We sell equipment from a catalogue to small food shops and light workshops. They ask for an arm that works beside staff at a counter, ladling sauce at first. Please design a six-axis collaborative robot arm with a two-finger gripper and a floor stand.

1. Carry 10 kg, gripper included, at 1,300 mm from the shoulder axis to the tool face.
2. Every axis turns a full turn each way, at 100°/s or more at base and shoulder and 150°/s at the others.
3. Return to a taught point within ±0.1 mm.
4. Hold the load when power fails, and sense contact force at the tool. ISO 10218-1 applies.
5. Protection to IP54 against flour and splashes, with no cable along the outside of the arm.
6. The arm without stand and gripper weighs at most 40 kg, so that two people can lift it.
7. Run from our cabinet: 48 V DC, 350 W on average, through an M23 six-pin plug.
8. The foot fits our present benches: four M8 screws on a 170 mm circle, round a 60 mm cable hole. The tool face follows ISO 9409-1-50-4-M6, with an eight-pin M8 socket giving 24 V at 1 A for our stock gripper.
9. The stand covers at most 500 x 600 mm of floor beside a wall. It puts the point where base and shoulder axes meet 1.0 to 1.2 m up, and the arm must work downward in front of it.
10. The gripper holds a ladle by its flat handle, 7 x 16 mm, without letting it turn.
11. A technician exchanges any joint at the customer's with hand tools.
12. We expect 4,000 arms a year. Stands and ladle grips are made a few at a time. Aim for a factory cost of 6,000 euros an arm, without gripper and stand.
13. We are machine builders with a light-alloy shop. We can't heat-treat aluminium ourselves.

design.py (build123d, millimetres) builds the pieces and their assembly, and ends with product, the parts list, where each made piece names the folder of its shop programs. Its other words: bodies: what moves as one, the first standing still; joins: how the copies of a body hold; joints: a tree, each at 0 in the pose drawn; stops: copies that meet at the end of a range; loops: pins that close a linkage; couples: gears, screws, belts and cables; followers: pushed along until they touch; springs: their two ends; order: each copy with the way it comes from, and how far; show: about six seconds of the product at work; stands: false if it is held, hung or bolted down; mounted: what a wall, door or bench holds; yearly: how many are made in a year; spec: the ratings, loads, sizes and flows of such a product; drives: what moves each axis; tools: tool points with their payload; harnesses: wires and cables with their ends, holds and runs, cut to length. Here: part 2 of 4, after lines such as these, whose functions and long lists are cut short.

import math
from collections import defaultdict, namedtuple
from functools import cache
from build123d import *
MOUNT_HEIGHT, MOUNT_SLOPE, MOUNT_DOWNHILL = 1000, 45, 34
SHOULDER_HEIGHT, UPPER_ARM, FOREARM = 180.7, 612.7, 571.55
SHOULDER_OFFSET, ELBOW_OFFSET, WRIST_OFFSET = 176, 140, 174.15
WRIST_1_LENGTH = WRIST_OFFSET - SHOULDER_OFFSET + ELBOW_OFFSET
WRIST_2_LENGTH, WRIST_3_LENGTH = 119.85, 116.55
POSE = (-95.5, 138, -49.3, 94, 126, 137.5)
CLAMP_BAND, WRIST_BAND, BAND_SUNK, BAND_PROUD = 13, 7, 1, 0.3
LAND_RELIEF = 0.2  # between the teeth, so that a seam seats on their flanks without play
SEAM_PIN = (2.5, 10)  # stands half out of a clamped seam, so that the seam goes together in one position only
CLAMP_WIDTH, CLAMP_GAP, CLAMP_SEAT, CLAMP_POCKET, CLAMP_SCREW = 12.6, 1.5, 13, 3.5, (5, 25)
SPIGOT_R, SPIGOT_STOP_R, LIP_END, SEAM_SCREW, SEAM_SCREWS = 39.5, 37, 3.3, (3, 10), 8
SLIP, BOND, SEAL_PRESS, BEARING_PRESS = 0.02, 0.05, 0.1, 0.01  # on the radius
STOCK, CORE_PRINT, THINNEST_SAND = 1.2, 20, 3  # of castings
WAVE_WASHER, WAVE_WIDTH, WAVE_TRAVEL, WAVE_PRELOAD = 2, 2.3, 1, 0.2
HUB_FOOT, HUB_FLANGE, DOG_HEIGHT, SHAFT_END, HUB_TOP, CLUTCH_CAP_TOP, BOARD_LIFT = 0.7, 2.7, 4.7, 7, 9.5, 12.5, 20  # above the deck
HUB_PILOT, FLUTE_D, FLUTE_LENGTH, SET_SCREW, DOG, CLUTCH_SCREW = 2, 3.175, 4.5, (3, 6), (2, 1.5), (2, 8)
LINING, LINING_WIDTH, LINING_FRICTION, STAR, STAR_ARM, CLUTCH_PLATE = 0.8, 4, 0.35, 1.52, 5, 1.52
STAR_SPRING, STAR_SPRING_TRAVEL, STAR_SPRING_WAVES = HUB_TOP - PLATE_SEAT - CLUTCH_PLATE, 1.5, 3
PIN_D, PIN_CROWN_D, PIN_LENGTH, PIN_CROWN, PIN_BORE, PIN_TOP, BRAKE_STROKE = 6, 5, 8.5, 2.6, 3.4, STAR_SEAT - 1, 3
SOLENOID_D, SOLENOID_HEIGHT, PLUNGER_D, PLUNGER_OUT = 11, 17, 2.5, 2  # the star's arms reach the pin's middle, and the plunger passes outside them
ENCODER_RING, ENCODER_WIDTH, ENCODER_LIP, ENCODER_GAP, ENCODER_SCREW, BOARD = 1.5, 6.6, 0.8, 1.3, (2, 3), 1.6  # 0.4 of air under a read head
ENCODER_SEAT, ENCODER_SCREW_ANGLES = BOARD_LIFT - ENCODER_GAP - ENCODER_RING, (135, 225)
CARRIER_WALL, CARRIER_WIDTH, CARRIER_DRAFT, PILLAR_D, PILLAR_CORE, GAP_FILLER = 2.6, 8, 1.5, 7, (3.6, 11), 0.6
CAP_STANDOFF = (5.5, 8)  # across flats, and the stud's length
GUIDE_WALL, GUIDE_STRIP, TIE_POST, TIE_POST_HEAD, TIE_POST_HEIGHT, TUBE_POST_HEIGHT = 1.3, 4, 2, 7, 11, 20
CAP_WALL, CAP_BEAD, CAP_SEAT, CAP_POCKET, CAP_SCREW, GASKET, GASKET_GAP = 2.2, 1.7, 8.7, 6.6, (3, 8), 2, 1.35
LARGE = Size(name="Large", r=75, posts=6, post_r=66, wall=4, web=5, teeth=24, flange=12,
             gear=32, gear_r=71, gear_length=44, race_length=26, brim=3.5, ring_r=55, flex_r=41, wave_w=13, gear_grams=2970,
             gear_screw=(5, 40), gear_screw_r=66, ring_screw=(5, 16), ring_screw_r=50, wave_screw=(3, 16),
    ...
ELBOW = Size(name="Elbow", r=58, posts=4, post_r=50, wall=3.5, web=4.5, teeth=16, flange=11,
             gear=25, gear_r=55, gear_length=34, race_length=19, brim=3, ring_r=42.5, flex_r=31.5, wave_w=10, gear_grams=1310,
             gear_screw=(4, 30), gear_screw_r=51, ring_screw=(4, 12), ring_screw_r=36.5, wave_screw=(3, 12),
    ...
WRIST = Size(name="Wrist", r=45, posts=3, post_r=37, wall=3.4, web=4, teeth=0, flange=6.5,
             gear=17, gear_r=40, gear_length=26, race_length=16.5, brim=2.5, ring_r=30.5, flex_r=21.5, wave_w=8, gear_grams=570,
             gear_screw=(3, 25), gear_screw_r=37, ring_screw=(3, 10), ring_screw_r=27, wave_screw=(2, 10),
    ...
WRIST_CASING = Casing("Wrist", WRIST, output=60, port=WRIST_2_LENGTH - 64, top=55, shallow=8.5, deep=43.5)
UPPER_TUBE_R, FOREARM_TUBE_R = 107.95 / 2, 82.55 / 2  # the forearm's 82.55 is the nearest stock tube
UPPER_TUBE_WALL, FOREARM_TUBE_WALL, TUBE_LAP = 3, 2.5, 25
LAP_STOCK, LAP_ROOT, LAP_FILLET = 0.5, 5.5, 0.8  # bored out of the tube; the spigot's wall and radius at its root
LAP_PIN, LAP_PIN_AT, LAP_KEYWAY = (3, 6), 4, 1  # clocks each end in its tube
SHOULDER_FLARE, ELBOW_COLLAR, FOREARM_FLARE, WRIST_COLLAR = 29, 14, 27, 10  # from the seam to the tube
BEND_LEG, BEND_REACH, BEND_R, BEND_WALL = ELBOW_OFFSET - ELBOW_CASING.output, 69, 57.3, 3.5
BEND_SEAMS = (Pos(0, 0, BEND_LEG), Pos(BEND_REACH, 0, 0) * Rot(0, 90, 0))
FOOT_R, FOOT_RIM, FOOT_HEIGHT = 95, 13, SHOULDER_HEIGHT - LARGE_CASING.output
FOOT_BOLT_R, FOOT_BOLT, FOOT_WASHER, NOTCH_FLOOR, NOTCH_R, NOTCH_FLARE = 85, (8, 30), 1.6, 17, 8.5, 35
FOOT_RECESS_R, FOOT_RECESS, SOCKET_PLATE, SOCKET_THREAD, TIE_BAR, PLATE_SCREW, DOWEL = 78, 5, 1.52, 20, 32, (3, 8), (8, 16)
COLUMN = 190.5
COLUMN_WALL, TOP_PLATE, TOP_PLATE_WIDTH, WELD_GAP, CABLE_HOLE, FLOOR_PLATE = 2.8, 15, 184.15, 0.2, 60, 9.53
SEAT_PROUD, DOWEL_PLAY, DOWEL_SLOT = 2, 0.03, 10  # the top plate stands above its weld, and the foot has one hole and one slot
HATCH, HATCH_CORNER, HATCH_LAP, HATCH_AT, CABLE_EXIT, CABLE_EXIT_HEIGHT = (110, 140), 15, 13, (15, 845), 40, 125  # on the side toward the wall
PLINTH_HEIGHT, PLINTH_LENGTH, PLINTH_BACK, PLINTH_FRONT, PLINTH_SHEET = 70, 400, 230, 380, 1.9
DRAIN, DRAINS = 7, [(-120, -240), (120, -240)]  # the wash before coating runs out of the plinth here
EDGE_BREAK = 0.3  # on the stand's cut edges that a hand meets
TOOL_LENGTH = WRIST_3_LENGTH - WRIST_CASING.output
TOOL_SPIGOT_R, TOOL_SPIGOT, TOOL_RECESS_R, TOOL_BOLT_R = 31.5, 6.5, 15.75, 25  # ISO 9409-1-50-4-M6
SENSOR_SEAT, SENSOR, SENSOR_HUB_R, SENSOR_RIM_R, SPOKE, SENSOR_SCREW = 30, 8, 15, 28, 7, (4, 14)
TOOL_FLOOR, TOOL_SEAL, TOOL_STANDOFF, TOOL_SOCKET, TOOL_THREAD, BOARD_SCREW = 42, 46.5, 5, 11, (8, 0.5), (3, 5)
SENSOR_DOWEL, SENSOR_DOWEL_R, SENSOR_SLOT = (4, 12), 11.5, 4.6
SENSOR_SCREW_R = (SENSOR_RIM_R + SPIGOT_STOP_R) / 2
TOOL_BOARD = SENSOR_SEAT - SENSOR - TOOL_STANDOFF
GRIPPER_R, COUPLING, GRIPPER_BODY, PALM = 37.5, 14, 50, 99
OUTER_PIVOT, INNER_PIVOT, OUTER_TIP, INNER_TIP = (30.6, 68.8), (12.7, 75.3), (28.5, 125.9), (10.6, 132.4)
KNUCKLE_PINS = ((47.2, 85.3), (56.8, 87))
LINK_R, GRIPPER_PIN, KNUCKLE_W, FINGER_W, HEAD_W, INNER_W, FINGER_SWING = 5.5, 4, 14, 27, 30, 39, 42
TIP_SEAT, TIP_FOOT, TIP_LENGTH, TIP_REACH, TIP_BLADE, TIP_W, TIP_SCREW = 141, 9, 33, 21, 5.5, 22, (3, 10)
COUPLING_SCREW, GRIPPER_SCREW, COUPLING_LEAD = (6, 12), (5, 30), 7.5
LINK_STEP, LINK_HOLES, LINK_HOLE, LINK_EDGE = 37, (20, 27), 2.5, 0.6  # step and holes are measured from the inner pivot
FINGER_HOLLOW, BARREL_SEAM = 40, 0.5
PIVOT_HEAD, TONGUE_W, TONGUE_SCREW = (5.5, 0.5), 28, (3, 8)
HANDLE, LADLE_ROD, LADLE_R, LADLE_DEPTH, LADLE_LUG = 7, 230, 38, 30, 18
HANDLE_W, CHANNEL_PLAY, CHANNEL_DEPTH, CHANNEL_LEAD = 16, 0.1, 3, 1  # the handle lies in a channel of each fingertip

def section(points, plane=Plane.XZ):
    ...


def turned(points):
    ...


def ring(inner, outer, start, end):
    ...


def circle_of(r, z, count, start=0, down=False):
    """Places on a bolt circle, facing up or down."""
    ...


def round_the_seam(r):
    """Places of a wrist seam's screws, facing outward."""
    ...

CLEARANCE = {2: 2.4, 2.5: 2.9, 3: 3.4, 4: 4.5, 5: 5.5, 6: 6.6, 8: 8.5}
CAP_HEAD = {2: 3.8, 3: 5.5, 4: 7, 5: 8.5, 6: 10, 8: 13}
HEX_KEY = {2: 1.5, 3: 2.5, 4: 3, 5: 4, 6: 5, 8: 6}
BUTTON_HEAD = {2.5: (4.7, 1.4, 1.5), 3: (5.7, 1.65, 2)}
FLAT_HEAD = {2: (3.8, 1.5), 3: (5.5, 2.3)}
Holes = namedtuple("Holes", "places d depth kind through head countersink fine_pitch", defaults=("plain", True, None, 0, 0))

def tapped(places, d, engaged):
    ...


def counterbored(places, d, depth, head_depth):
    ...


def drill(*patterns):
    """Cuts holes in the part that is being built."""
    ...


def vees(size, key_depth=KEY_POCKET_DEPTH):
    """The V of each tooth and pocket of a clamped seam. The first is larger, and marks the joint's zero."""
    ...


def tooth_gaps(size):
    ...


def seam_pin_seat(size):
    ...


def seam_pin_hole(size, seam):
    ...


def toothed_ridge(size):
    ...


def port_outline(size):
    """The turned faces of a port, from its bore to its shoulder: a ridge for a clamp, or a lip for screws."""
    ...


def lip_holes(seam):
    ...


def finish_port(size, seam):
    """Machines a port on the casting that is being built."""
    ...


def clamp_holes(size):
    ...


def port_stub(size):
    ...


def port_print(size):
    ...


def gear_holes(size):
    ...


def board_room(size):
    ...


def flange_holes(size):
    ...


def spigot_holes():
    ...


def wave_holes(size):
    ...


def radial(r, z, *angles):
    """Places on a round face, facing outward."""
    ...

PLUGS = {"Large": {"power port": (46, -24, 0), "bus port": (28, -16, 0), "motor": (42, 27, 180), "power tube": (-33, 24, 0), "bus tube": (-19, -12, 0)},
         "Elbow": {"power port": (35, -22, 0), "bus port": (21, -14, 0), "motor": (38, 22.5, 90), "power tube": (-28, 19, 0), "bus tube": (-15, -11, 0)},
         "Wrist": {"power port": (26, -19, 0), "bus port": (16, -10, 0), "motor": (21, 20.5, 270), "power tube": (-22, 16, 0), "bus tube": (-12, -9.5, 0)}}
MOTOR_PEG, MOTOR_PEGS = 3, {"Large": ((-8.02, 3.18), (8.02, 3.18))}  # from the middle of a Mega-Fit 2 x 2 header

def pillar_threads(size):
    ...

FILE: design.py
def carrier_holes(size):
    return Holes(circle_of(size.post_r, CARRIER_WALL, size.posts, size.post_angles[0]), CLEARANCE[CAP_SCREW[0]], CARRIER_WALL)


def sink_outline(size, z, inset):
    left, right, near, far = size.sink
    with BuildSketch(Plane.XY.offset(z)) as sketch:
        with Locations(((left + right) / 2, (near + far) / 2)):
            RectangleRounded(right - left - 2 * inset, far - near - 2 * inset, 4 - inset)
    return sketch.sketch


def pillar_centres(size):
    return [tuple(place.position)[:2] for place in pillar_threads(size).places]


def carrier_cores(size, stock):
    with BuildPart() as part:
        extrude(sink_outline(size, -stock, CARRIER_WALL), BOARD_LIFT - GAP_FILLER - CARRIER_WALL + stock, taper=CARRIER_DRAFT + 1)
        with BuildSketch(Plane.XY.offset(-stock)):
            with Locations(*pillar_centres(size)):
                Circle(PILLAR_CORE[0] / 2)
        extrude(amount=PILLAR_CORE[1] + stock, taper=2 * CARRIER_DRAFT)
    return part.part


def carrier_blank(size, stock=0):
    """A hoop, open toward the port, whose lugs lie on the housing's posts and pilot in its bore. On it stand the board's pillars and a hollow heat sink."""
    angles = (*size.post_angles, *size.pillars)
    with BuildPart() as part:
        with BuildSketch(Plane.XY.offset(-stock)):
            with BuildLine(mode=Mode.PRIVATE):
                arc = CenterArc((0, 0), size.pillar_r, min(angles), max(angles) - min(angles))
            SlotArc(arc, CARRIER_WIDTH)
            with PolarLocations(size.post_r, size.posts, size.post_angles[0]):
                Circle(board_room(size) - size.post_r - 0.1)
        extrude(amount=CARRIER_WALL + stock, taper=CARRIER_DRAFT)
        extrude(sink_outline(size, -stock, 0), BOARD_LIFT - GAP_FILLER + stock, taper=CARRIER_DRAFT)
        with BuildSketch(Plane.XY.offset(CARRIER_WALL)):
            with Locations(*pillar_centres(size)):
                Circle(PILLAR_D / 2)
        extrude(amount=BOARD_LIFT - CARRIER_WALL + stock, taper=CARRIER_DRAFT)
        add(carrier_cores(size, stock), mode=Mode.SUBTRACT)
    return part.part


def make_board_carrier(size):
    with BuildPart() as part:
        add(carrier_blank(size))
        drill(carrier_holes(size), pillar_threads(size))
    return part.part


def make_gap_filler(size):
    """It is dispensed wet, so it doesn't bend the board."""
    with BuildPart() as part:
        extrude(sink_outline(size, BOARD_LIFT - GAP_FILLER, 0.7), GAP_FILLER)
    return part.part


def make_drive_board(size):
    """The cap's standoffs pass through notches in its edge, and don't touch it."""
    with BuildPart() as part:
        with BuildSketch():
            Circle(size.board_r)
            with Locations((size.lead_r - 2 + size.r / 2, 0)):
                RectangleRounded(size.r, 26, 4, mode=Mode.SUBTRACT)
            Circle(size.tube_bore / 2 + GUIDE_WALL + 0.1, mode=Mode.SUBTRACT)
            with PolarLocations(size.r, size.posts, size.post_angles[0]):
                SlotCenterToCenter(2 * (size.r - size.post_r), CAP_STANDOFF[0] + 2.5, mode=Mode.SUBTRACT)
            with Locations(*pillar_centres(size)):
                Circle(1.6, mode=Mode.SUBTRACT)
            with Locations((-size.solenoid_r, 0)):
                Circle(PLUNGER_D / 2 + 0.5, mode=Mode.SUBTRACT)
            for peg in MOTOR_PEGS.get(size.name, ()):
                with Locations(Vector(PLUGS[size.name]["motor"][:2]) + peg):
                    Circle(MOTOR_PEG / 2, mode=Mode.SUBTRACT)
        extrude(amount=BOARD)
    return part.part


def tie_post(height=TIE_POST_HEIGHT, foot=GUIDE_STRIP):
    """It widens upward, so that a cable tie stays on."""
    with BuildPart() as part:
        for z, thickness, width in ((0, TIE_POST, foot), (height, TIE_POST - 0.4, TIE_POST_HEAD)):
            with BuildSketch(Plane.XY.offset(z)):
                Rectangle(thickness, width)
        loft(ruled=True)
    return part.part


def tie_posts(size):
    """Where the wires from the tube and from the port are tied, along x."""
    return size.tube_bore / 2 + GUIDE_WALL + TIE_POST / 2 + 0.1, size.stator_r + 2.5


def make_wire_guide(size):
    """A collar that lines the board's hole, and a strip with two tie posts."""
    bore, last = size.tube_bore / 2, tie_posts(size)[1]
    with BuildPart() as part:
        with BuildSketch():
            with Locations((bore + GUIDE_WALL / 2, 0)):
                Rectangle(last - bore - GUIDE_WALL / 2, GUIDE_STRIP, align=(Align.MIN, Align.CENTER))
        extrude(amount=TIE_POST)
        revolve(section([(bore, -BOARD, 0.4), (bore + GUIDE_WALL, -BOARD, 0.3), (bore + GUIDE_WALL, TIE_POST), (bore, TIE_POST, -0.6)]), Axis.Z)
        for x, height in zip(tie_posts(size), (TUBE_POST_HEIGHT, TIE_POST_HEIGHT)):
            add(Pos(x, 0) * tie_post(height))
    return part.part


# ---------------------------------------------------------------- bought parts of a joint
def raceway(size, play):
    middle, half = size.race + size.race_length / 2, size.race_length / 8
    return [(size.ring_r + play, middle - half), (size.ring_r + half + play, middle), (size.ring_r + play, middle + half)]


def gear_bolt_holes(size):
    grip = size.race_length + size.brim
    return Holes([place * Pos(0, 0, grip) for place in gear_holes(size).places], CLEARANCE[size.gear_screw[0]], grip)


def ring_threads(size):
    holes, (d, length) = flange_holes(size)[0], size.ring_screw
    return tapped([place * Pos(0, 0, -holes.depth) for place in holes.places], d, length - holes.depth + holes.head[1])


def make_outer_race(size):
    bore, outer, back = size.ring_r + 0.03, size.gear_r - SLIP, size.race + size.race_length
    with BuildPart() as part:
        revolve(section([(outer, back), (outer, size.race, 0.2), (bore, size.race), *raceway(size, 0.03), (bore, back)]), Axis.Z)
        drill(gear_bolt_holes(size))
    return part.part


def make_toothed_ring(size):
    back, teeth_end = size.race + size.race_length - 1, size.wave + size.wave_w
    with BuildPart() as part:
        revolve(section([(size.pilot_r, size.flange, 0.3), (size.ring_r, size.flange, 0.3), *raceway(size, 0), (size.ring_r, back), (size.flex_r + 2, back),
                         (size.flex_r + 2, teeth_end), (size.flex_r + 0.2, teeth_end), (size.flex_r + 0.2, size.wave), (size.pilot_r, size.wave)]), Axis.Z)
        drill(ring_threads(size))
    return part.part


def make_flexspline(size):
    front, boss, bore = size.shoulder - size.brim, size.gear_screw_r - size.gear_screw[0] - 1, size.flex_r - 0.7
    with BuildPart() as part:
        revolve(section([(bore, size.wave), (size.flex_r, size.wave), (size.flex_r, front), (size.gear_r - SLIP, front), (size.gear_r - SLIP, size.shoulder, 0.5),
                         (boss, size.shoulder), (boss, front + 0.7), (bore, front + 0.7)]), Axis.Z)
        drill(gear_bolt_holes(size))
    return part.part


def make_wave_generator(size):
    bore, nose, outer, back = size.journal_r + 0.01, size.journal_r + 0.8, size.flex_r - 0.75, size.wave + size.wave_w
    with BuildPart() as part:
        revolve(section([(bore, size.wave - 1), (nose, size.wave - 1), (nose, size.wave), (outer, size.wave, 0.5), (outer, back, 0.5), (bore, back, 0.4)]), Axis.Z)
        drill(wave_holes(size))
    return part.part


def make_stator(size):
    bore, outer, turns = size.rotor_r + 0.6, size.stator_r - BOND, size.stator_r - 3
    return turned([(bore, size.stator + 3), (bore + 1, size.stator + 3), (bore + 1, size.stator, 1.2), (turns, size.stator, 1.2), (turns, size.stator + 3),
                   (outer, size.stator + 3), (outer, size.stator_end, 0.4), (bore + 1, size.stator_end, 1.2), (bore + 1, size.stator_end - 3), (bore, size.stator_end - 3)])


def make_rotor(size):
    return ring(size.rotor_seat_r, size.rotor_r, size.stator + 3, size.stator_end - 3)


def make_bearing_ring(bearing, inner):
    bore, outer, width = bearing[0] / 2, bearing[1] / 2, bearing[2]
    between = bore + 0.32 * (outer - bore)
    seat, race = (bore, between) if inner else (outer, between + 0.02)
    return turned([(seat, 0, 0.3), (race, 0), (race, width / 4), (race + width / 4, width / 2), (race, 3 * width / 4), (race, width), (seat, width, 0.3)])


def wave_washer(inner, outer, room, strip, waves):
    """Its waves stand higher than their room."""
    rise, angles = room + WAVE_PRELOAD - strip, [math.tau * k / (6 * waves) for k in range(6 * waves)]
    edges = [Edge.make_spline([Vector(r * math.cos(a), r * math.sin(a), rise * math.sin(waves * a / 2) ** 2 - WAVE_PRELOAD) for a in angles], periodic=True) for r in (inner, outer)]
    with BuildPart() as part:
        extrude(Face.make_surface_from_curves(*edges), strip, (0, 0, 1))
    return part.part


def make_bearing_washer(size):
    """As fitted behind the front bearing, which floats; free it stands WAVE_TRAVEL higher, twice what the sizes along the shaft can stray."""
    return wave_washer(size.bearing_r - 0.2 - WAVE_WIDTH, size.bearing_r - 0.2, WAVE_WASHER, size.wave_strip, size.waves)


def make_brake_washer(size):
    """As fitted; free it stands STAR_SPRING_TRAVEL higher, so 0.3 of tolerance or wear changes its force by a fifth.
    The star wheel slips at 1.5 times or more what weight and payload ask of the joint, and under the gear's peak torque."""
    return wave_washer(size.hub_r - LINING_WIDTH, size.hub_r, STAR_SPRING, size.star_strip, STAR_SPRING_WAVES)


def make_friction_washer(size):
    return ring(size.hub_r - LINING_WIDTH, size.hub_r, 0, LINING)


def make_lip_seal(size):
    shaft, outer, width = size.collar_r, size.seal_r + SEAL_PRESS, size.seal_w
    return turned([(outer - 1, 0), (outer, 0), (outer, width, 0.4), (shaft + 0.6, width), (shaft, 1.4), (shaft, 0.8), (shaft + 1, 0.8), (shaft + 1.6, width - 1.2), (outer - 1, width - 1.2)])


def make_encoder_ring(track):
    top = ENCODER_SEAT + ENCODER_RING
    return turned([(track.inner, ENCODER_SEAT, 0.2), (track.outer, ENCODER_SEAT, 0.2), (track.outer, top), (track.inner, top)])


def make_solenoid():
    guide, room, outer = PLUNGER_D / 2 + 0.04, PLUNGER_D + 0.04, SOLENOID_D / 2
    return turned([(guide, 0), (outer, 0), (outer, SOLENOID_HEIGHT, 0.6), (0, SOLENOID_HEIGHT), (0, 12 + BRAKE_STROKE), (room, 12 + BRAKE_STROKE), (room, 4), (guide, 4)])


def make_plunger():
    tip = PIN_TOP - BOARD_LIFT - BOARD
    return turned([(0, tip), (PLUNGER_D / 2, tip, 0.2), (PLUNGER_D / 2, 4), (PLUNGER_D, 4), (PLUNGER_D, 12), (0, 12)])


# ================================================================ tubes and bend
TubeEnd = namedtuple("TubeEnd", "size length tube_r wall")
TUBE_ENDS = {"Shoulder flare": TubeEnd(LARGE, SHOULDER_FLARE, UPPER_TUBE_R, UPPER_TUBE_WALL), "Elbow collar": TubeEnd(ELBOW, ELBOW_COLLAR, UPPER_TUBE_R, UPPER_TUBE_WALL),
             "Forearm flare": TubeEnd(ELBOW, FOREARM_FLARE, FOREARM_TUBE_R, FOREARM_TUBE_WALL), "Wrist collar": TubeEnd(WRIST, WRIST_COLLAR, FOREARM_TUBE_R, FOREARM_TUBE_WALL)}


def lap_r(r, wall):
    """The bored seat in each end of a tube."""
    return r - wall + LAP_STOCK


def tube_end_outline(end):
    size, lap, face = end.size, lap_r(end.tube_r, end.wall) - 2 * BOND, end.size.band / 2
    root, tail = lap - LAP_ROOT, end.length + TUBE_LAP
    outside = [(size.port_r, face), (size.port_r, face + 2), (end.tube_r, end.length - 0.2 * (end.length - face), -0.3 * (end.length - face)), (end.tube_r, end.length),
               (lap, end.length, -LAP_FILLET), (lap, tail, 0.8), (lap - 2.5, tail, 0.5), (root, end.length + 2 * LAP_PIN_AT)]
    if not size.teeth:
        return [(SPIGOT_R - 9.5, -face, 0.5), (SPIGOT_R - SLIP, -face, 0.5), (SPIGOT_R - SLIP, face), *outside, (root, end.length), (SPIGOT_R - 9.5, face)]
    knee = end.length - LAP_ROOT if root < size.throat_r else end.length + 1
    return [(size.throat_r, LAND_RELIEF, 0.5), *toothed_ridge(size), (size.neck_r, face), *outside, (root, knee), (size.throat_r, face + 3)]


def lap_pin_hole(end):
    return Holes(radial(lap_r(end.tube_r, end.wall) - 2 * BOND, end.length + LAP_PIN_AT, 0), LAP_PIN[0] - 0.02, LAP_ROOT + 0.3, "reamed")


def make_tube_end(end):
    with BuildPart() as part:
        revolve(section(tube_end_outline(end)), Axis.Z)
        if end.size.teeth:
            add(tooth_gaps(end.size), mode=Mode.SUBTRACT)
        drill(seam_pin_seat(end.size) if end.size.teeth else spigot_holes(), lap_pin_hole(end))
    return part.part


def tube_outline(r, wall, length):
    lap, deep = lap_r(r, wall), TUBE_LAP + 1
    end = [(r - wall, deep), (lap, deep), (lap, 0, LAP_FILLET), (r, 0)]
    return [*end, *((radius, length - z, *chamfer) for radius, z, *chamfer in reversed(end))]


def make_tube(r, wall, length, sides):
    with BuildPart() as part:
        revolve(section(tube_outline(r, wall, length)), Axis.Z)
        with Locations(*[(side * lap_r(r, wall), 0, z) for side, z in zip(sides, (0, length))]):
            Box(2 * LAP_KEYWAY, LAP_PIN[0] + SLIP, 4 * LAP_PIN_AT, mode=Mode.SUBTRACT)
    return part.part


def bend_body(r, short):
    """A quarter turn of a round section of radius r, and a straight on to the forearm's seam; both ends stop short of the bands by so much."""
    turn = BEND_LEG - CLAMP_BAND / 2
    with BuildPart() as part:
        with BuildSketch(Plane.XY.offset(turn)) as mouth:
            Circle(r)
        revolve(axis=Axis((turn, 0, turn), (0, -1, 0)), revolution_arc=90)
        extrude(mouth.sketch, 5)
        with BuildSketch(Plane((turn, 0, 0), (0, 0, 1), (1, 0, 0))):
            Circle(r)
        extrude(amount=BEND_REACH - turn)
        for seam in BEND_SEAMS:
            add(seam * ring(0, r + 0.5, -CLAMP_BAND / 2 - short, 5), mode=Mode.SUBTRACT)
    return part.part


@cache
def bend_outside():
    with BuildPart() as part:
        add(bend_body(BEND_R, -STOCK))
        with Locations(*BEND_SEAMS):
            add(port_stub(ELBOW))
    return part.part


@cache
def bend_core():
    with BuildPart() as part:
        add(bend_body(BEND_R - BEND_WALL, BEND_WALL + 1))
        with Locations(*BEND_SEAMS):
            add(port_print(ELBOW))
    return part.part


def make_elbow_bend():
    with BuildPart() as part:
        add(bend_outside())
        add(bend_core(), mode=Mode.SUBTRACT)
        for seam in BEND_SEAMS:
            finish_port(ELBOW, seam)
    return part.part


# ================================================================ foot and column
FOOT_SEAM = Pos(0, 0, FOOT_HEIGHT)
FOOT_ROOM = [(FOOT_RECESS_R - 9, FOOT_RECESS), (LARGE.r - 9, FOOT_HEIGHT - 14, 4), (LARGE.throat_r, FOOT_HEIGHT - 14)]


def foot_outline():
    port = [(r, FOOT_HEIGHT + z, *chamfer) for r, z, *chamfer in port_outline(LARGE)[1:]]
    shoulder = FOOT_HEIGHT - CLAMP_BAND / 2
    return [*port, (LARGE.port_r, shoulder), (LARGE.port_r, shoulder - 4), (FOOT_R, FOOT_RIM), (FOOT_R, 0, 0.6), (FOOT_RECESS_R, 0, 0.5), (FOOT_RECESS_R, FOOT_RECESS), *FOOT_ROOM]


def foot_holes():
    return (Holes(circle_of(FOOT_BOLT_R, 0, 4, 45, True), CLEARANCE[FOOT_BOLT[0]], NOTCH_FLOOR),
            Holes(circle_of(FOOT_BOLT_R, 0, 1, 90, True), DOWEL[0] + DOWEL_PLAY, DOWEL[1] / 2 + 1, "reamed", False),
            tapped(circle_of(FOOT_RECESS_R - 4.5, FOOT_RECESS, 4, 20, True), PLATE_SCREW[0], PLATE_SCREW[1] - SOCKET_PLATE))


def make_foot():
    with BuildPart() as part:
        revolve(section(foot_outline()), Axis.Z)
        flare = math.radians(NOTCH_FLARE)
        apex, reach = -NOTCH_R / math.sin(flare), 2 * (FOOT_R - FOOT_BOLT_R)
        with BuildSketch(mode=Mode.PRIVATE) as notch:
            Polygon((apex, 0), *((reach, side * (reach - apex) * math.tan(flare)) for side in (-1, 1)), align=None)
            fillet(notch.vertices().sort_by(Axis.X)[0], NOTCH_R)
        with BuildSketch(Plane.XY.offset(NOTCH_FLOOR)):
            with PolarLocations(FOOT_BOLT_R, 4, 45):
                add(notch.sketch)
        extrude(amount=FOOT_HEIGHT, mode=Mode.SUBTRACT)
        add(FOOT_SEAM * vees(LARGE), mode=Mode.SUBTRACT)
        with BuildSketch():
            with Locations((0, -FOOT_BOLT_R)):
                SlotOverall(DOWEL_SLOT, foot_holes()[1].d, rotation=90)
        extrude(amount=foot_holes()[1].depth, mode=Mode.SUBTRACT)
        drill(*foot_holes(), seam_pin_hole(LARGE, FOOT_SEAM))
    return part.part


def make_socket_plate():
    with BuildPart() as part:
        with BuildSketch():
            Circle(FOOT_RECESS_R - 0.4)
            Circle(SOCKET_THREAD / 2 + 0.2, mode=Mode.SUBTRACT)
            with Locations(*[tuple(place.position)[:2] for place in foot_holes()[2].places]):
                Circle(CLEARANCE[PLATE_SCREW[0]] / 2, mode=Mode.SUBTRACT)
        extrude(amount=SOCKET_PLATE)
    return part.part


SLOPE = Pos(0, 0, MOUNT_HEIGHT) * Rot(MOUNT_SLOPE, 0, 0)
COLUMN_BORE = COLUMN - 2 * COLUMN_WALL
TOP_PLATE_LENGTH = (COLUMN_BORE - 2 * WELD_GAP) / math.cos(math.radians(MOUNT_SLOPE))
WALL_SIDE = Plane((-COLUMN / 2, 0, 0), (0, -1, 0), (-1, 0, 0)).location
HATCH_PLACE, CABLE_EXIT_PLACE = WALL_SIDE * Pos(-HATCH_AT[0], HATCH_AT[1]), WALL_SIDE * Pos(0, CABLE_EXIT_HEIGHT)
HATCH_SCREWS = [(x * (HATCH[0] / 2 + 3), y * (HATCH[1] / 2 + 3)) for x in (-1, 1) for y in (-1, 1)]


def hatch_threads():
    return Holes([HATCH_PLACE * Pos(*at) for at in HATCH_SCREWS], PLATE_SCREW[0], COLUMN_WALL, "tapped")


def make_column():
    with BuildPart() as part:
        with BuildSketch(Plane.XY.offset(FLOOR_PLATE)):
            RectangleRounded(COLUMN, COLUMN, COLUMN_WALL)
            Rectangle(COLUMN_BORE, COLUMN_BORE, mode=Mode.SUBTRACT)
        extrude(amount=MOUNT_HEIGHT + COLUMN)
        split(bisect_by=Plane(SLOPE).offset(-SEAT_PROUD), keep=Keep.BOTTOM)
        with BuildSketch(HATCH_PLACE):
            RectangleRounded(*HATCH, HATCH_CORNER)
        with BuildSketch(CABLE_EXIT_PLACE):
            Circle(CABLE_EXIT / 2)
        extrude(amount=-COLUMN_WALL, mode=Mode.SUBTRACT)
        drill(hatch_threads())
    return part.part


def make_hatch_cover():
    """It shuts the hand hole beside the base socket"""
    with BuildPart() as part:
        with BuildSketch():
            RectangleRounded(*(side + 2 * HATCH_LAP for side in HATCH), HATCH_CORNER)
            with Locations(*HATCH_SCREWS):
                Circle(CLEARANCE[PLATE_SCREW[0]] / 2, mode=Mode.SUBTRACT)
        extrude(amount=PLINTH_SHEET)
    return part.part


def make_grommet():
    """The cabinet's cable leaves the column here; its M23 plug passes the bore"""
    seat, inside = CABLE_EXIT / 2, -COLUMN_WALL
    return turned([(seat - 4, inside - 2, 1), (seat + 2, inside - 2, 1), (seat + 2, inside), (seat, inside), (seat, 0), (seat + 3, 0), (seat + 3, 2.5, 1), (seat - 4, 2.5, 1)])


def top_plate_holes():
    middle = Pos(0, -MOUNT_DOWNHILL, 0)
    return (Holes([middle * place for place in circle_of(FOOT_BOLT_R, 0, 4, 45)], FOOT_BOLT[0], TOP_PLATE, "tapped"),
            Holes([middle * place for place in circle_of(FOOT_BOLT_R, 0, 2, 90)], DOWEL[0] - 0.02, DOWEL[1] / 2, "reamed", False),
            Holes([middle], CABLE_HOLE, TOP_PLATE))

def make_top_plate():
    half, lean = TOP_PLATE_LENGTH / 2, TOP_PLATE * math.tan(math.radians(MOUNT_SLOPE))
    with BuildPart() as part:
        extrude(section([(-half, 0), (half, 0), (half - lean, -TOP_PLATE), (-half - lean, -TOP_PLATE)], Plane.YZ), TOP_PLATE_WIDTH / 2, both=True)
        drill(*top_plate_holes())
    return part.part


def plinth_corners():
    """Back right, back left, front left, front right."""
    back = COLUMN / 2 + 15
    return [(PLINTH_BACK / 2, back), (-PLINTH_BACK / 2, back), (-PLINTH_FRONT / 2, back - PLINTH_LENGTH), (PLINTH_FRONT / 2, back - PLINTH_LENGTH)]


def make_plinth():
    corners, t = [Vector(corner) for corner in plinth_corners()], PLINTH_SHEET
    with BuildPart() as part:
        with BuildSketch():
            Polygon(*corners, align=None)
            RectangleRounded(COLUMN + 1, COLUMN + 1, COLUMN_WALL, mode=Mode.SUBTRACT)
        extrude(amount=t)
        for start, end in zip(corners[-1:] + corners, corners[:3]):
            along = (end - start).normalized()
            with BuildSketch(Plane(end - along * t - Vector(0, 0, t), along.cross(Vector(0, 0, 1)), -along)):
                Circle(2 * t)
                Circle(t, mode=Mode.SUBTRACT)
                Rectangle(2 * t, 2 * t, align=Align.MIN, mode=Mode.INTERSECT)
                with Locations((t, 0)):
                    Rectangle(t, PLINTH_HEIGHT - 2 * t, align=(Align.MIN, Align.MAX))
            extrude(amount=(end - start).length - 2 * t)
    return part.part


def make_plinth_front():
    with BuildPart() as part:
        with BuildSketch():
            RectangleRounded(PLINTH_FRONT + 4 * PLINTH_SHEET, PLINTH_HEIGHT, PLINTH_SHEET, align=(Align.CENTER, Align.MIN))
        extrude(amount=PLINTH_SHEET)
    return part.part


def make_floor_plate():
    (back_x, back_y), _, _, (front_x, front_y) = plinth_corners()
    with BuildPart() as part:
        with BuildSketch() as plate:
            Polygon((back_x, back_y + 50), (-back_x, back_y + 50), (-front_x - 18, front_y - 50), (front_x + 18, front_y - 50), align=None)
            fillet(plate.vertices(), 12)
            Circle(CABLE_HOLE / 2, mode=Mode.SUBTRACT)
            with Locations(*[(side * (x - 25), y) for side in (-1, 1) for x, y in ((back_x, back_y + 27), (front_x, front_y - 27))]):
                Circle(9, mode=Mode.SUBTRACT)  # for M16 floor anchors
        extrude(amount=FLOOR_PLATE)
        chamfer(part.edges().group_by(Axis.Z)[-1], EDGE_BREAK)
        drill(Holes([Pos(*at, FLOOR_PLATE) for at in DRAINS], DRAIN, FLOOR_PLATE))
    return part.part


# ================================================================ tool end
TOOL_SEAM = Rot(180, 0, 0)
SOCKET_PLACE = Pos(0, WRIST.r, TOOL_SOCKET) * Rot(-90, 0, 0)
TOOL_PLUGS = {"power tube": (-23, 0, 90), "bus tube": (23, 0, 270), "tool": (0, 13, 180), "gauges": (0, -12, 0)}
TOOL_NETS = ["TOOL_A", "TOOL_B", "IN_1", "IN_0", "+24V", "OUT_1", "OUT_0", "GND"]
GAUGE_NETS = ["EXCITE", *(f"GAUGE_{k}" for k in range(6)), "MID", "GND"]


def tool_housing_outline():
    front, back, stem = TOOL_LENGTH - TOOL_SPIGOT, WRIST_BAND / 2, SENSOR_HUB_R + 1
    return [(SPIGOT_R, back), (SPIGOT_R, -LIP_END, 0.5), (WRIST.band_r, -LIP_END), (WRIST.band_r, back), (WRIST.r, back), (WRIST.r, front, 2),
            (TOOL_SPIGOT_R + 0.3, front, 0.6), (TOOL_SPIGOT_R + 0.3, TOOL_FLOOR), (stem, TOOL_FLOOR), (stem, SENSOR_SEAT), (SPIGOT_STOP_R, SENSOR_SEAT), (SPIGOT_STOP_R, back, 0.3)]


def sensor_holes():
    d, back = SENSOR_SCREW[0], SENSOR_SEAT - SENSOR
    return (Holes(circle_of(SENSOR_SCREW_R, back, 6, 0, True), CLEARANCE[d], SENSOR), Holes(circle_of(SENSOR_HUB_R - 5, back, 6, 0, True), CLEARANCE[d], SENSOR),
            Holes(circle_of(SENSOR_SCREW_R, back, 4, 40, True)[::2] + circle_of(SENSOR_SCREW_R, back, 2, 140, True), CAP_SCREW[0], SENSOR, "tapped"))


def sensor_dowel_seats():
    """Two dowels in the tool flange locate it, and carry its torque into the sensor's hub."""
    return Holes(circle_of(SENSOR_DOWEL_R, SENSOR_SEAT, 2, 90, True), SENSOR_DOWEL[0] - 0.02, SENSOR_DOWEL[1] / 2, "reamed", False)


def sensor_fit():
    """One dowel stands in this hole, and the other in a slot of its width that points at it."""
    return Holes([Pos(0, SENSOR_DOWEL_R, SENSOR_SEAT)], SENSOR_DOWEL[0] + 0.02, SENSOR, "reamed")


def sensor_threads(holes):
    return tapped([place * Pos(0, 0, -SENSOR) for place in holes.places], SENSOR_SCREW[0], SENSOR_SCREW[1] - SENSOR)


def tool_socket_hole():
    return Holes([SOCKET_PLACE], TOOL_THREAD[0], WRIST.r - SPIGOT_STOP_R + 0.5, "tapped", fine_pitch=TOOL_THREAD[1])


def make_tool_housing():
    with BuildPart() as part:
        revolve(section(tool_housing_outline()), Axis.Z)
        drill(sensor_threads(sensor_holes()[0]), lip_holes(TOOL_SEAM), tool_socket_hole())
    return part.part


def sensor_outline():
    back, outer = SENSOR_SEAT - SENSOR, SPIGOT_STOP_R - SLIP
    return [(0, back), (outer, back, 0.3), (outer, SENSOR_SEAT, 0.5), (0, SENSOR_SEAT)]


def sensor_windows():
    with BuildSketch() as windows:
        Circle(SENSOR_RIM_R)
        Circle(SENSOR_HUB_R, mode=Mode.SUBTRACT)
        with PolarLocations(SENSOR_RIM_R, 3):
            Rectangle(2 * SENSOR_RIM_R, SPOKE, mode=Mode.SUBTRACT)
        fillet(windows.vertices(), 3.5)
    return windows.sketch


def make_sensor_disc():
    """The hub hangs on three spokes, whose strain gives the forces and torques at the tool"""
    with BuildPart() as part:
        revolve(section(sensor_outline()), Axis.Z)
        extrude(sensor_windows(), SENSOR_SEAT, mode=Mode.SUBTRACT)
        add(ring(SENSOR_HUB_R + 0.1, SENSOR_RIM_R - 0.1, SENSOR_SEAT - 1, SENSOR_SEAT), mode=Mode.SUBTRACT)
        with BuildSketch():
            with Locations((0, -SENSOR_DOWEL_R)):
                SlotOverall(SENSOR_SLOT, sensor_fit().d, rotation=90)
        extrude(amount=SENSOR_SEAT, mode=Mode.SUBTRACT)
        drill(*sensor_holes(), sensor_fit())
    return part.part


def make_gauge_foil():
    """The six half bridges on the spokes are read against a seventh, which lies unstrained on the ring and shares their supply and their warmth"""
    with BuildPart() as part:
        with BuildSketch(Plane.XY.offset(SENSOR_SEAT - SENSOR)):
            Circle(SENSOR_HUB_R + 2)
            with PolarLocations(SENSOR_RIM_R / 2, 3):
                Rectangle(SENSOR_RIM_R, SPOKE - 1)
            Circle(SENSOR_HUB_R - 1, mode=Mode.SUBTRACT)
        extrude(amount=-0.3)
    return part.part


def tool_flange_outline():
    outer, groove, back, recess = TOOL_SPIGOT_R - SLIP, TOOL_SPIGOT_R - 1.3, TOOL_FLOOR + 1, TOOL_LENGTH - TOOL_SPIGOT
    return [(0, SENSOR_SEAT), (SENSOR_HUB_R, SENSOR_SEAT, 0.4), (SENSOR_HUB_R, back), (outer, back, 0.5), (outer, TOOL_SEAL - 1.35), (groove, TOOL_SEAL - 1.35),
            (groove, TOOL_SEAL + 1.35), (outer, TOOL_SEAL + 1.35), (outer, TOOL_LENGTH, 0.5), (TOOL_RECESS_R, TOOL_LENGTH, 0.5), (TOOL_RECESS_R, recess), (0, recess)]


def tool_face_holes():
    return tapped(circle_of(TOOL_BOLT_R, TOOL_LENGTH, 4, 45), 6, 7.5), Holes([Pos(0, TOOL_BOLT_R, TOOL_LENGTH)], 6, 6.5, "reamed", False)


def make_tool_flange():
    with BuildPart() as part:
        revolve(section(tool_flange_outline()), Axis.Z)
        drill(sensor_threads(sensor_holes()[1]), sensor_dowel_seats(), *tool_face_holes())
    return part.part


TOOL_BOARD_PLACE = Pos(0, 0, TOOL_BOARD) * Rot(0, 180, 0)
TOOL_TIE_POST, TIE_PEG = (0, -3), 1.8


def make_tool_tie_post():
    with BuildPart() as part:
        add(tie_post())
        add(turned([(0, -BOARD - 1), (TIE_PEG / 2 - BOND, -BOARD - 1, 0.3), (TIE_PEG / 2 - BOND, 0), (0, 0)]))
    return part.part


def make_tool_board():
    with BuildPart() as part:
        with BuildSketch():
            Circle(SPIGOT_STOP_R - 0.7)
            with Locations((0, -SPIGOT_STOP_R)):
                RectangleRounded(14, 28, 3, mode=Mode.SUBTRACT)
            with Locations(*[tuple(place.position)[:2] for place in sensor_holes()[2].places]):
                Circle(1.6, mode=Mode.SUBTRACT)
            with Locations(TOOL_TIE_POST):
                Circle(TIE_PEG / 2, mode=Mode.SUBTRACT)
        extrude(amount=BOARD)
    return part.part


# ================================================================ gripper, a bought unit
def link(points, r, width):
    """A flat link through pin centres (x, z)."""
    with BuildPart() as part:
        with BuildSketch(Plane.XZ):
            for start, end in zip(points, points[1:]):
                SlotCenterPoint((Vector(start) + Vector(end)) / 2, end, 2 * r)
        extrude(amount=width / 2, both=True)
    return part.part


def pin_holes(*pins, width=2 * INNER_W, d=GRIPPER_PIN):
    with Locations(*[Pos(x, 0, z) * Rot(90, 0, 0) for x, z in pins]):
        Cylinder(d / 2, width, mode=Mode.SUBTRACT)


def coupling_holes():
    return counterbored([Pos(0, 0, COUPLING - TOOL_LENGTH) * place for place in tool_face_holes()[0].places], 6, COUPLING, COUPLING - 5)


def gripper_holes():
    return counterbored([Pos(x, y, GRIPPER_BODY + 8) for x in (-15, 15) for y in (-27, 27)], 5, GRIPPER_BODY + 8 - COUPLING, GRIPPER_BODY + 8 - COUPLING - 22)


def coupling_threads():
    return tapped([place * Pos(0, 0, -gripper_holes().depth) for place in gripper_holes().places], 5, 8)


def tongue_holes():
    d = TONGUE_SCREW[0]
    return Holes([Pos(x, GRIPPER_R + 10, 5) * Rot(-90, 0, 0) for x in (-10, 10)], CLEARANCE[d], 13, head=(BUTTON_HEAD[d][0] + 0.5, 7))


def tongue_threads():
    return tapped([place * Pos(0, 0, -10.5) for place in tongue_holes().places], TONGUE_SCREW[0], TONGUE_SCREW[1] - 3.5)


def make_coupling():
    with BuildPart() as part:
        revolve(section([(0, 0), (TOOL_SPIGOT_R, 0), (TOOL_SPIGOT_R, 0.6 - TOOL_SPIGOT, 0.5), (GRIPPER_R, 0.6 - TOOL_SPIGOT), (GRIPPER_R, COUPLING, 0.4), (18, COUPLING), (18, 4), (0, 4)]), Axis.Z)
        with Locations((0, TOOL_BOLT_R, 0)):
            Cylinder(3 - SLIP, 10)
        with Locations((0, GRIPPER_R, COUPLING_LEAD - 2)):
            Box(5, 2 * GRIPPER_R, COUPLING, align=(Align.CENTER, Align.CENTER, Align.MIN), mode=Mode.SUBTRACT)
        drill(coupling_holes(), coupling_threads(), tongue_threads())
    return part.part


def make_coupling_plug():
    """The tongue that carries the coupling's M8 plug over the tool's socket."""
    socket = TOOL_SOCKET - TOOL_LENGTH
    with BuildPart() as part:
        with BuildSketch(Plane.YZ) as side:
            Polygon((30, socket - 7), (WRIST.r + 9, socket - 7), (WRIST.r + 9, socket + 8), (WRIST.r + 5, socket + 13), (WRIST.r + 5, -3), (GRIPPER_R + 2, 10), (30, 10), align=None)
            fillet([corner for corner in side.vertices() if corner.X > 30], 2.5)
        extrude(amount=TONGUE_W / 2, both=True)
        fillet([edge for edge in part.edges() if abs(edge.center().X) > 1 and edge.center().Y > 30.1], 1.5)
        with BuildSketch(Plane.XZ.offset(-WRIST.r - 2.5)):
            with Locations((0, -11)):
                RectangleRounded(14, 24, 4)
        extrude(amount=-10, mode=Mode.SUBTRACT)
        with Locations((0, WRIST.r + 2, -24)):
            add(turned([(0, 0), (2.8, 0), (2.8, 17, -2.5), (0, 17)]))
        drill(tongue_holes())
        add(turned([(0, -TOOL_LENGTH), (WRIST.r + 0.5, -TOOL_LENGTH), (WRIST.r + 0.5, 0.6 - TOOL_SPIGOT), (GRIPPER_R, 0.6 - TOOL_SPIGOT), (GRIPPER_R, COUPLING), (0, COUPLING)]), mode=Mode.SUBTRACT)
        with Locations(Pos(0, 0, -TOOL_LENGTH) * SOCKET_PLACE):
            Cylinder(5, 12, mode=Mode.SUBTRACT)
    return part.part


def make_gripper_body():
    half, seam = [(GRIPPER_R - 3.5, GRIPPER_BODY - 3), (43, 60), (41, 71), (17, PALM)], GRIPPER_BODY - 5
    with BuildPart() as part:
        revolve(section([(0, COUPLING), (GRIPPER_R, COUPLING, 0.4), (GRIPPER_R, seam - BARREL_SEAM), (GRIPPER_R - BARREL_SEAM, seam), (GRIPPER_R, seam + BARREL_SEAM),
                         (GRIPPER_R, GRIPPER_BODY), (HEAD_W / 2, GRIPPER_BODY + 7), (0, GRIPPER_BODY + 7)]), Axis.Z)
        with BuildSketch(Plane.XZ) as head:
            Polygon(*half, *[(-x, z) for x, z in reversed(half)], align=None)
            fillet([corner for corner in head.vertices() if corner.Y > GRIPPER_BODY], 6)
        cheeks = extrude(amount=HEAD_W / 2, both=True, mode=Mode.PRIVATE)
        add(cheeks.chamfer(1.2, None, [edge for edge in cheeks.edges() if abs(edge.center().Y) > 1]))
        with Locations((0, 0, OUTER_PIVOT[1] + 3)):
            Box(100, KNUCKLE_W + 0.2, 40, mode=Mode.SUBTRACT)
        for (x, z), width in ((OUTER_PIVOT, FINGER_W), (INNER_PIVOT, 2 * INNER_W)):
            pin_holes((x, z), (-x, z), width=width)
        drill(gripper_holes(), Holes([LAMP_PLACE], 5, 3))
    return part.part


LAMP_PLACE = Pos(0, GRIPPER_R, COUPLING + 7) * Rot(-90, 0, 0)


def make_knuckle():
    """The driven link, with its gear sector."""
    x, z = OUTER_PIVOT
    with BuildPart() as part:
        add(link([OUTER_PIVOT, *KNUCKLE_PINS], LINK_R, KNUCKLE_W))
        with BuildSketch(Plane.XZ):
            with Locations(OUTER_PIVOT):
                Circle(x - 0.2)
            Polygon((x, z + 3), (-5, z + 3), (-5, z - 17), (x - 12, z - 12), (x, z - 3), align=None, mode=Mode.INTERSECT)
        extrude(amount=KNUCKLE_W / 2 - 2, both=True)
        pin_holes(OUTER_PIVOT, *KNUCKLE_PINS)
    return part.part


def make_outer_finger():
    """Its inner edge is hollowed, to wrap round what the hand holds."""
    heel, tip = Vector(KNUCKLE_PINS[1]), Vector(OUTER_TIP)
    inward = (tip - heel).normalized().rotate(Axis.Z, 90)
    with BuildPart() as part:
        add(link([*KNUCKLE_PINS, OUTER_TIP, KNUCKLE_PINS[0]], LINK_R + 0.5, FINGER_W))
        with BuildSketch(Plane.XZ):
            with Locations((heel + tip) / 2 + inward * (FINGER_HOLLOW + LINK_R - 1)):
                Circle(FINGER_HOLLOW)
        extrude(amount=FINGER_W / 2, both=True, mode=Mode.SUBTRACT)
        add(link(KNUCKLE_PINS, LINK_R + 0.5, FINGER_W))
        add(link([OUTER_PIVOT, *KNUCKLE_PINS], LINK_R + 1.5, KNUCKLE_W), mode=Mode.SUBTRACT)
        add(link([OUTER_TIP, INNER_TIP], LINK_R + 9, KNUCKLE_W + 0.2), mode=Mode.SUBTRACT)
        pin_holes(*KNUCKLE_PINS, OUTER_TIP)
    return part.part


def make_inner_link():
    """A wide fork over the body's cheeks steps down to a narrow one over the inner finger."""
    pivot = Vector(INNER_PIVOT)
    along = (Vector(INNER_TIP) - pivot).normalized()
    with BuildPart() as part:
        add(link([INNER_PIVOT, INNER_TIP], LINK_R, INNER_W))
        split(bisect_by=Plane.XY.offset(pivot.Y + LINK_STEP), keep=Keep.BOTTOM)
        chamfer([edge for edge in part.edges() if abs(edge.center().Y) > 1], LINK_EDGE)
        add(link([INNER_PIVOT, INNER_TIP], LINK_R, FINGER_W))
        for start, end, width in ((pivot.Y - 10, pivot.Y + LINK_STEP - 4, HEAD_W), (INNER_TIP[1] - 17, INNER_TIP[1] + 10, KNUCKLE_W)):
            with Locations((0, 0, (start + end) / 2)):
                Box(100, width + 0.2, end - start, mode=Mode.SUBTRACT)
        pin_holes(INNER_PIVOT, INNER_TIP)
        pin_holes(*[tuple(pivot + along * reach)[:2] for reach in LINK_HOLES], d=LINK_HOLE)
    return part.part


def tip_holes():
    d = TIP_SCREW[0]
    return counterbored([Pos(TIP_REACH - 4.5, y, TIP_SEAT + TIP_FOOT) for y in (-3.8, 3.8)], d, TIP_FOOT, d + 0.5)


def tip_threads():
    return tapped([place * Pos(0, 0, -TIP_FOOT) for place in tip_holes().places], TIP_SCREW[0], TIP_SCREW[1] - TIP_FOOT + tip_holes().head[1])


def make_inner_finger():
    with BuildPart() as part:
        add(link([OUTER_TIP, INNER_TIP], LINK_R, KNUCKLE_W))
        extrude(section([(5.5, INNER_TIP[1]), OUTER_TIP, (TIP_REACH, TIP_SEAT), (5.5, TIP_SEAT)]), KNUCKLE_W / 2, both=True)
        pin_holes(OUTER_TIP, INNER_TIP)
        drill(tip_threads())
    return part.part


def fingertip_side():
    face, back, step = HANDLE / 2 - CHANNEL_DEPTH, HANDLE / 2 + TIP_BLADE, TIP_SEAT + TIP_FOOT
    return section([(face, TIP_SEAT), (TIP_REACH, TIP_SEAT), (TIP_REACH, step), (back, step, -4), (back, TIP_SEAT + TIP_LENGTH), (face, TIP_SEAT + TIP_LENGTH)])


def make_fingertip():
    face, half = HANDLE / 2 - CHANNEL_DEPTH, (HANDLE_W + CHANNEL_PLAY) / 2
    wall = [(HANDLE / 2, half), (face + CHANNEL_LEAD, half), (face, half + CHANNEL_LEAD)]
    with BuildPart() as part:
        extrude(fingertip_side(), TIP_W / 2, both=True)
        with BuildSketch(Plane.XY.offset(TIP_SEAT)):
            Polygon(*wall, *[(x, -y) for x, y in reversed(wall)], align=None)
        extrude(amount=TIP_LENGTH, mode=Mode.SUBTRACT)
        drill(tip_holes())
    return part.part


def make_ladle(upright):
    grip_end = TIP_SEAT + TIP_LENGTH
    cup = Plane((0, 0, grip_end + LADLE_ROD + LADLE_R - 1), z_dir=upright).offset(10 - LADLE_DEPTH)
    with BuildPart() as part:
        with Locations((0, 0, (PALM + 2 + grip_end) / 2)):
            Box(HANDLE, HANDLE_W, grip_end - PALM - 2)
        with Locations((0, 0, grip_end + LADLE_ROD / 2 + 4)):
            Cylinder(3, LADLE_ROD + 8)
        with Locations((0, 0, grip_end + LADLE_ROD + 8 - LADLE_LUG)):
            add(turned([(0, -4), (4.5, -4, 1.2), (4.5, LADLE_LUG), (0, LADLE_LUG)]))
        with Locations(cup):
            add(turned([(0, 0), (LADLE_R, 0, 4), (LADLE_R, LADLE_DEPTH + 8), (0, LADLE_DEPTH + 8)]))
            add(turned([(0, 1), (LADLE_R - 1, 1, 3.5), (LADLE_R - 1, LADLE_DEPTH + 9), (0, LADLE_DEPTH + 9)]), mode=Mode.SUBTRACT)
    return part.part


# ================================================================ standard parts
def screw(head, d, length, key):
    """A shank under a head (r, z) whose last point is its top, with a socket for the key."""
    top = head[-1][1]
    with BuildPart() as part:
        revolve(section([(0, -length), (d / 2, -length, 0.12 * d), *head, (0, top)]), Axis.Z)
        with BuildSketch(Plane.XY.offset(top)):
            RegularPolygon(key / 2, 6, major_radius=False)
        extrude(amount=-0.6 * key, mode=Mode.SUBTRACT)
    return part.part


def make_cap_screw(d, length):
    return screw([(d / 2, 0), (CAP_HEAD[d] / 2, 0), (CAP_HEAD[d] / 2, d, 0.1 * d)], d, length, HEX_KEY[d])


def make_button_screw(d, length):
    across, high, key = BUTTON_HEAD[d]
    return screw([(d / 2, 0), (across / 2, 0), (across / 2, 0.15 * high), (0.455 * across, 0.4 * high), (0.23 * across, high)], d, length, key)


def make_flat_screw(d, length):
    across, key = FLAT_HEAD[d]
    return screw([(d / 2, (d - across) / 2), (across / 2, 0)], d, length, key)


def make_set_screw(d, length):
    return screw([(d / 2, 0)], d, length, {2: 0.9, 3: 1.5}[d])


def make_dog_screw():
    d, length = SET_SCREW
    with BuildPart() as part:
        add(make_set_screw(d, length - DOG[1]))
        add(ring(0, DOG[0] / 2, -length, DOG[1] - length))
    return part.part


def make_pin(d, length):
    return turned([(0, 0), (d / 2, 0, d / 10), (d / 2, length, d / 10), (0, length)])


def make_gripper_pin(width):
    """A pivot, with a screw head at each end."""
    across, high = PIVOT_HEAD
    with BuildPart() as part:
        Cylinder(GRIPPER_PIN / 2 - SLIP, width - 2)
        with Locations(*[Rot(turn, 0, 0) * Pos(0, 0, width / 2 + 0.05) for turn in (0, 180)]):
            add(screw([(GRIPPER_PIN / 2 - SLIP, 0), (across / 2, 0), (across / 2, high, 0.3)], GRIPPER_PIN - 2 * SLIP, 3, 2))
    return part.part


def make_standoff(length, across, stud):
    d = CAP_SCREW[0]
    with BuildPart() as part:
        with BuildSketch():
            RegularPolygon(across / 2, 6, major_radius=False, rotation=30)
        extrude(amount=length)
        add(turned([(0, -stud), (d / 2, -stud, 0.3), (d / 2, 0), (0, 0)]))
        drill(standoff_thread(length))
    return part.part


def standoff_thread(length):
    return Holes([Pos(0, 0, length)], CAP_SCREW[0], min(7, length - 0.8), "tapped")


def make_base_socket():
    with BuildPart() as part:
        revolve(section([(0, -9), (10, -9), (10, -21), (11.5, -21), (11.5, -4), (14, -4), (14, 0), (SOCKET_THREAD / 2, 0), (SOCKET_THREAD / 2, 9), (0, 9)]), Axis.Z)
        with Locations((0, 3.4, TIE_BAR / 2)):
            Box(5, 2, TIE_BAR)
    return part.part


def make_socket_nut():
    with BuildPart() as part:
        with BuildSketch():
            RegularPolygon(12, 6, major_radius=False)
            Circle(SOCKET_THREAD / 2, mode=Mode.SUBTRACT)
        extrude(amount=3)
    return part.part


def make_tool_socket():
    return turned([(0, -9), (TOOL_THREAD[0] / 2, -9, 0.4), (TOOL_THREAD[0] / 2, 0), (5, 0), (5, 6, 0.4), (3.3, 6), (3.3, 1), (0, 1)])


MOUNT = SLOPE * Pos(0, -MOUNT_DOWNHILL, 0)
BASE = MOUNT * Pos(0, 0, SHOULDER_HEIGHT) * Rot(0, 0, POSE[0])
SHOULDER = BASE * Pos(SHOULDER_OFFSET, 0, 0) * Rot(0, 90, 0) * Rot(0, 0, POSE[1])
ELBOW_JOINT = SHOULDER * Pos(UPPER_ARM, 0, 0) * Rot(0, 0, 180)
BEND = ELBOW_JOINT * Pos(0, 0, -ELBOW_OFFSET) * Rot(0, 0, POSE[2])
WRIST_1 = BEND * Pos(FOREARM, 0, 0) * Rot(0, 180, 0)
WRIST_2 = WRIST_1 * Pos(0, 0, -WRIST_1_LENGTH) * Rot(0, 0, POSE[3]) * Rot(0, -90, 0)
WRIST_3 = WRIST_2 * Pos(0, 0, -WRIST_2_LENGTH) * Rot(0, 0, POSE[4]) * Rot(0, -90, 0)
TOOL_END = WRIST_3 * WRIST_CASING.output_seam * Rot(0, 0, POSE[5]) * TOOL_SEAM
HAND = TOOL_END * Pos(0, 0, TOOL_LENGTH)


# ================================================================ where each copy stands, and the order of assembly
places, bodies = defaultdict(list), defaultdict(list)
order, joins, joints, couples, followers, drives, springs, stops, loops = ([] for _ in range(9))


def point(frame, *at):
    return [round(v, 3) for v in (frame * Pos(*at)).position]


def way(frame, *along):
    return [round(v, 6) for v in (frame * Pos(*(along or (0, 0, 1)))).position - frame.position]


def put(piece, body, *frames):
    """Places copies of a piece on a body, and gives their names."""
    names = [f"{piece}-{len(places[piece]) + k + 1}" for k in range(len(frames))]
    places[piece] += frames
    bodies[body] += names
    return names


def step(names, frame, travel):
    """They come in along the frame's z; from below, if the travel is negative."""
    return {"put": names, "from": way(frame, 0, 0, math.copysign(1, travel)), "travel": abs(travel)}


def aside(name, first, *steps):
    """A group that is built on the bench."""
    order.append({"group": name, "steps": [{"put": first}, *steps]})
    return ["@" + name]


def join(how, first, *others):
    joins.extend([first[0], other, how] for names in others for other in names)


def screw_name(size, kind="Cap screw"):
    return f"{kind} M{size[0]}x{size[1]}"


def screws(size, body, frame, holes, kind="Cap screw"):
    """The step that puts a screw into each of these parallel holes. All threads but those of the caps take thread locker."""
    seats = [frame * place * Pos(0, 0, -holes.head[1] if holes.head else 0) for place in holes.places]
    return step(put(screw_name(size, kind), body, *seats), seats[0], size[1] + (holes.head[1] if holes.head else 0) + 2)


def close_seam(size, body, seam):
    """Clamps a seam at 4 N m or screws it at 0.9 N m, and stretches its band over it."""
    if size.teeth:
        sides = [seam * Rot(0, 0, turn) for turn in (0, 180)]
        order.extend(step(put(f"{size.name} clamp half", body, side), side * Rot(-90, 0, 0), 15) for side in sides)
        order.extend(screws(CLAMP_SCREW, body, side, clamp_holes(size)[0]) for side in sides)
    else:
        order.extend(step(put("Seam screw", body, seam * place), seam * place, 12) for place in round_the_seam(size.band_r - 0.1))
    # A band is a closed ring, slipped on before its seam closes and then rolled over it
    order.append({"put": put(f"{size.name} band", body, seam), "in_place": "opened"})


def press_pins(piece, length, host, body, frame, holes, proud):
    """The step that presses a pin into each of these parallel holes, until it stands so far proud."""
    pins = put(piece, body, *[frame * place * Pos(0, 0, proud - length) for place in holes.places])
    join("press", host, pins)
    return step(pins, frame * holes.places[0], length + 2)


def seam_pin(size, host, body, seam):
    return [press_pins("Seam pin", SEAM_PIN[1], host, body, seam, seam_pin_seat(size), SEAM_PIN[1] / 2)] if size.teeth else []
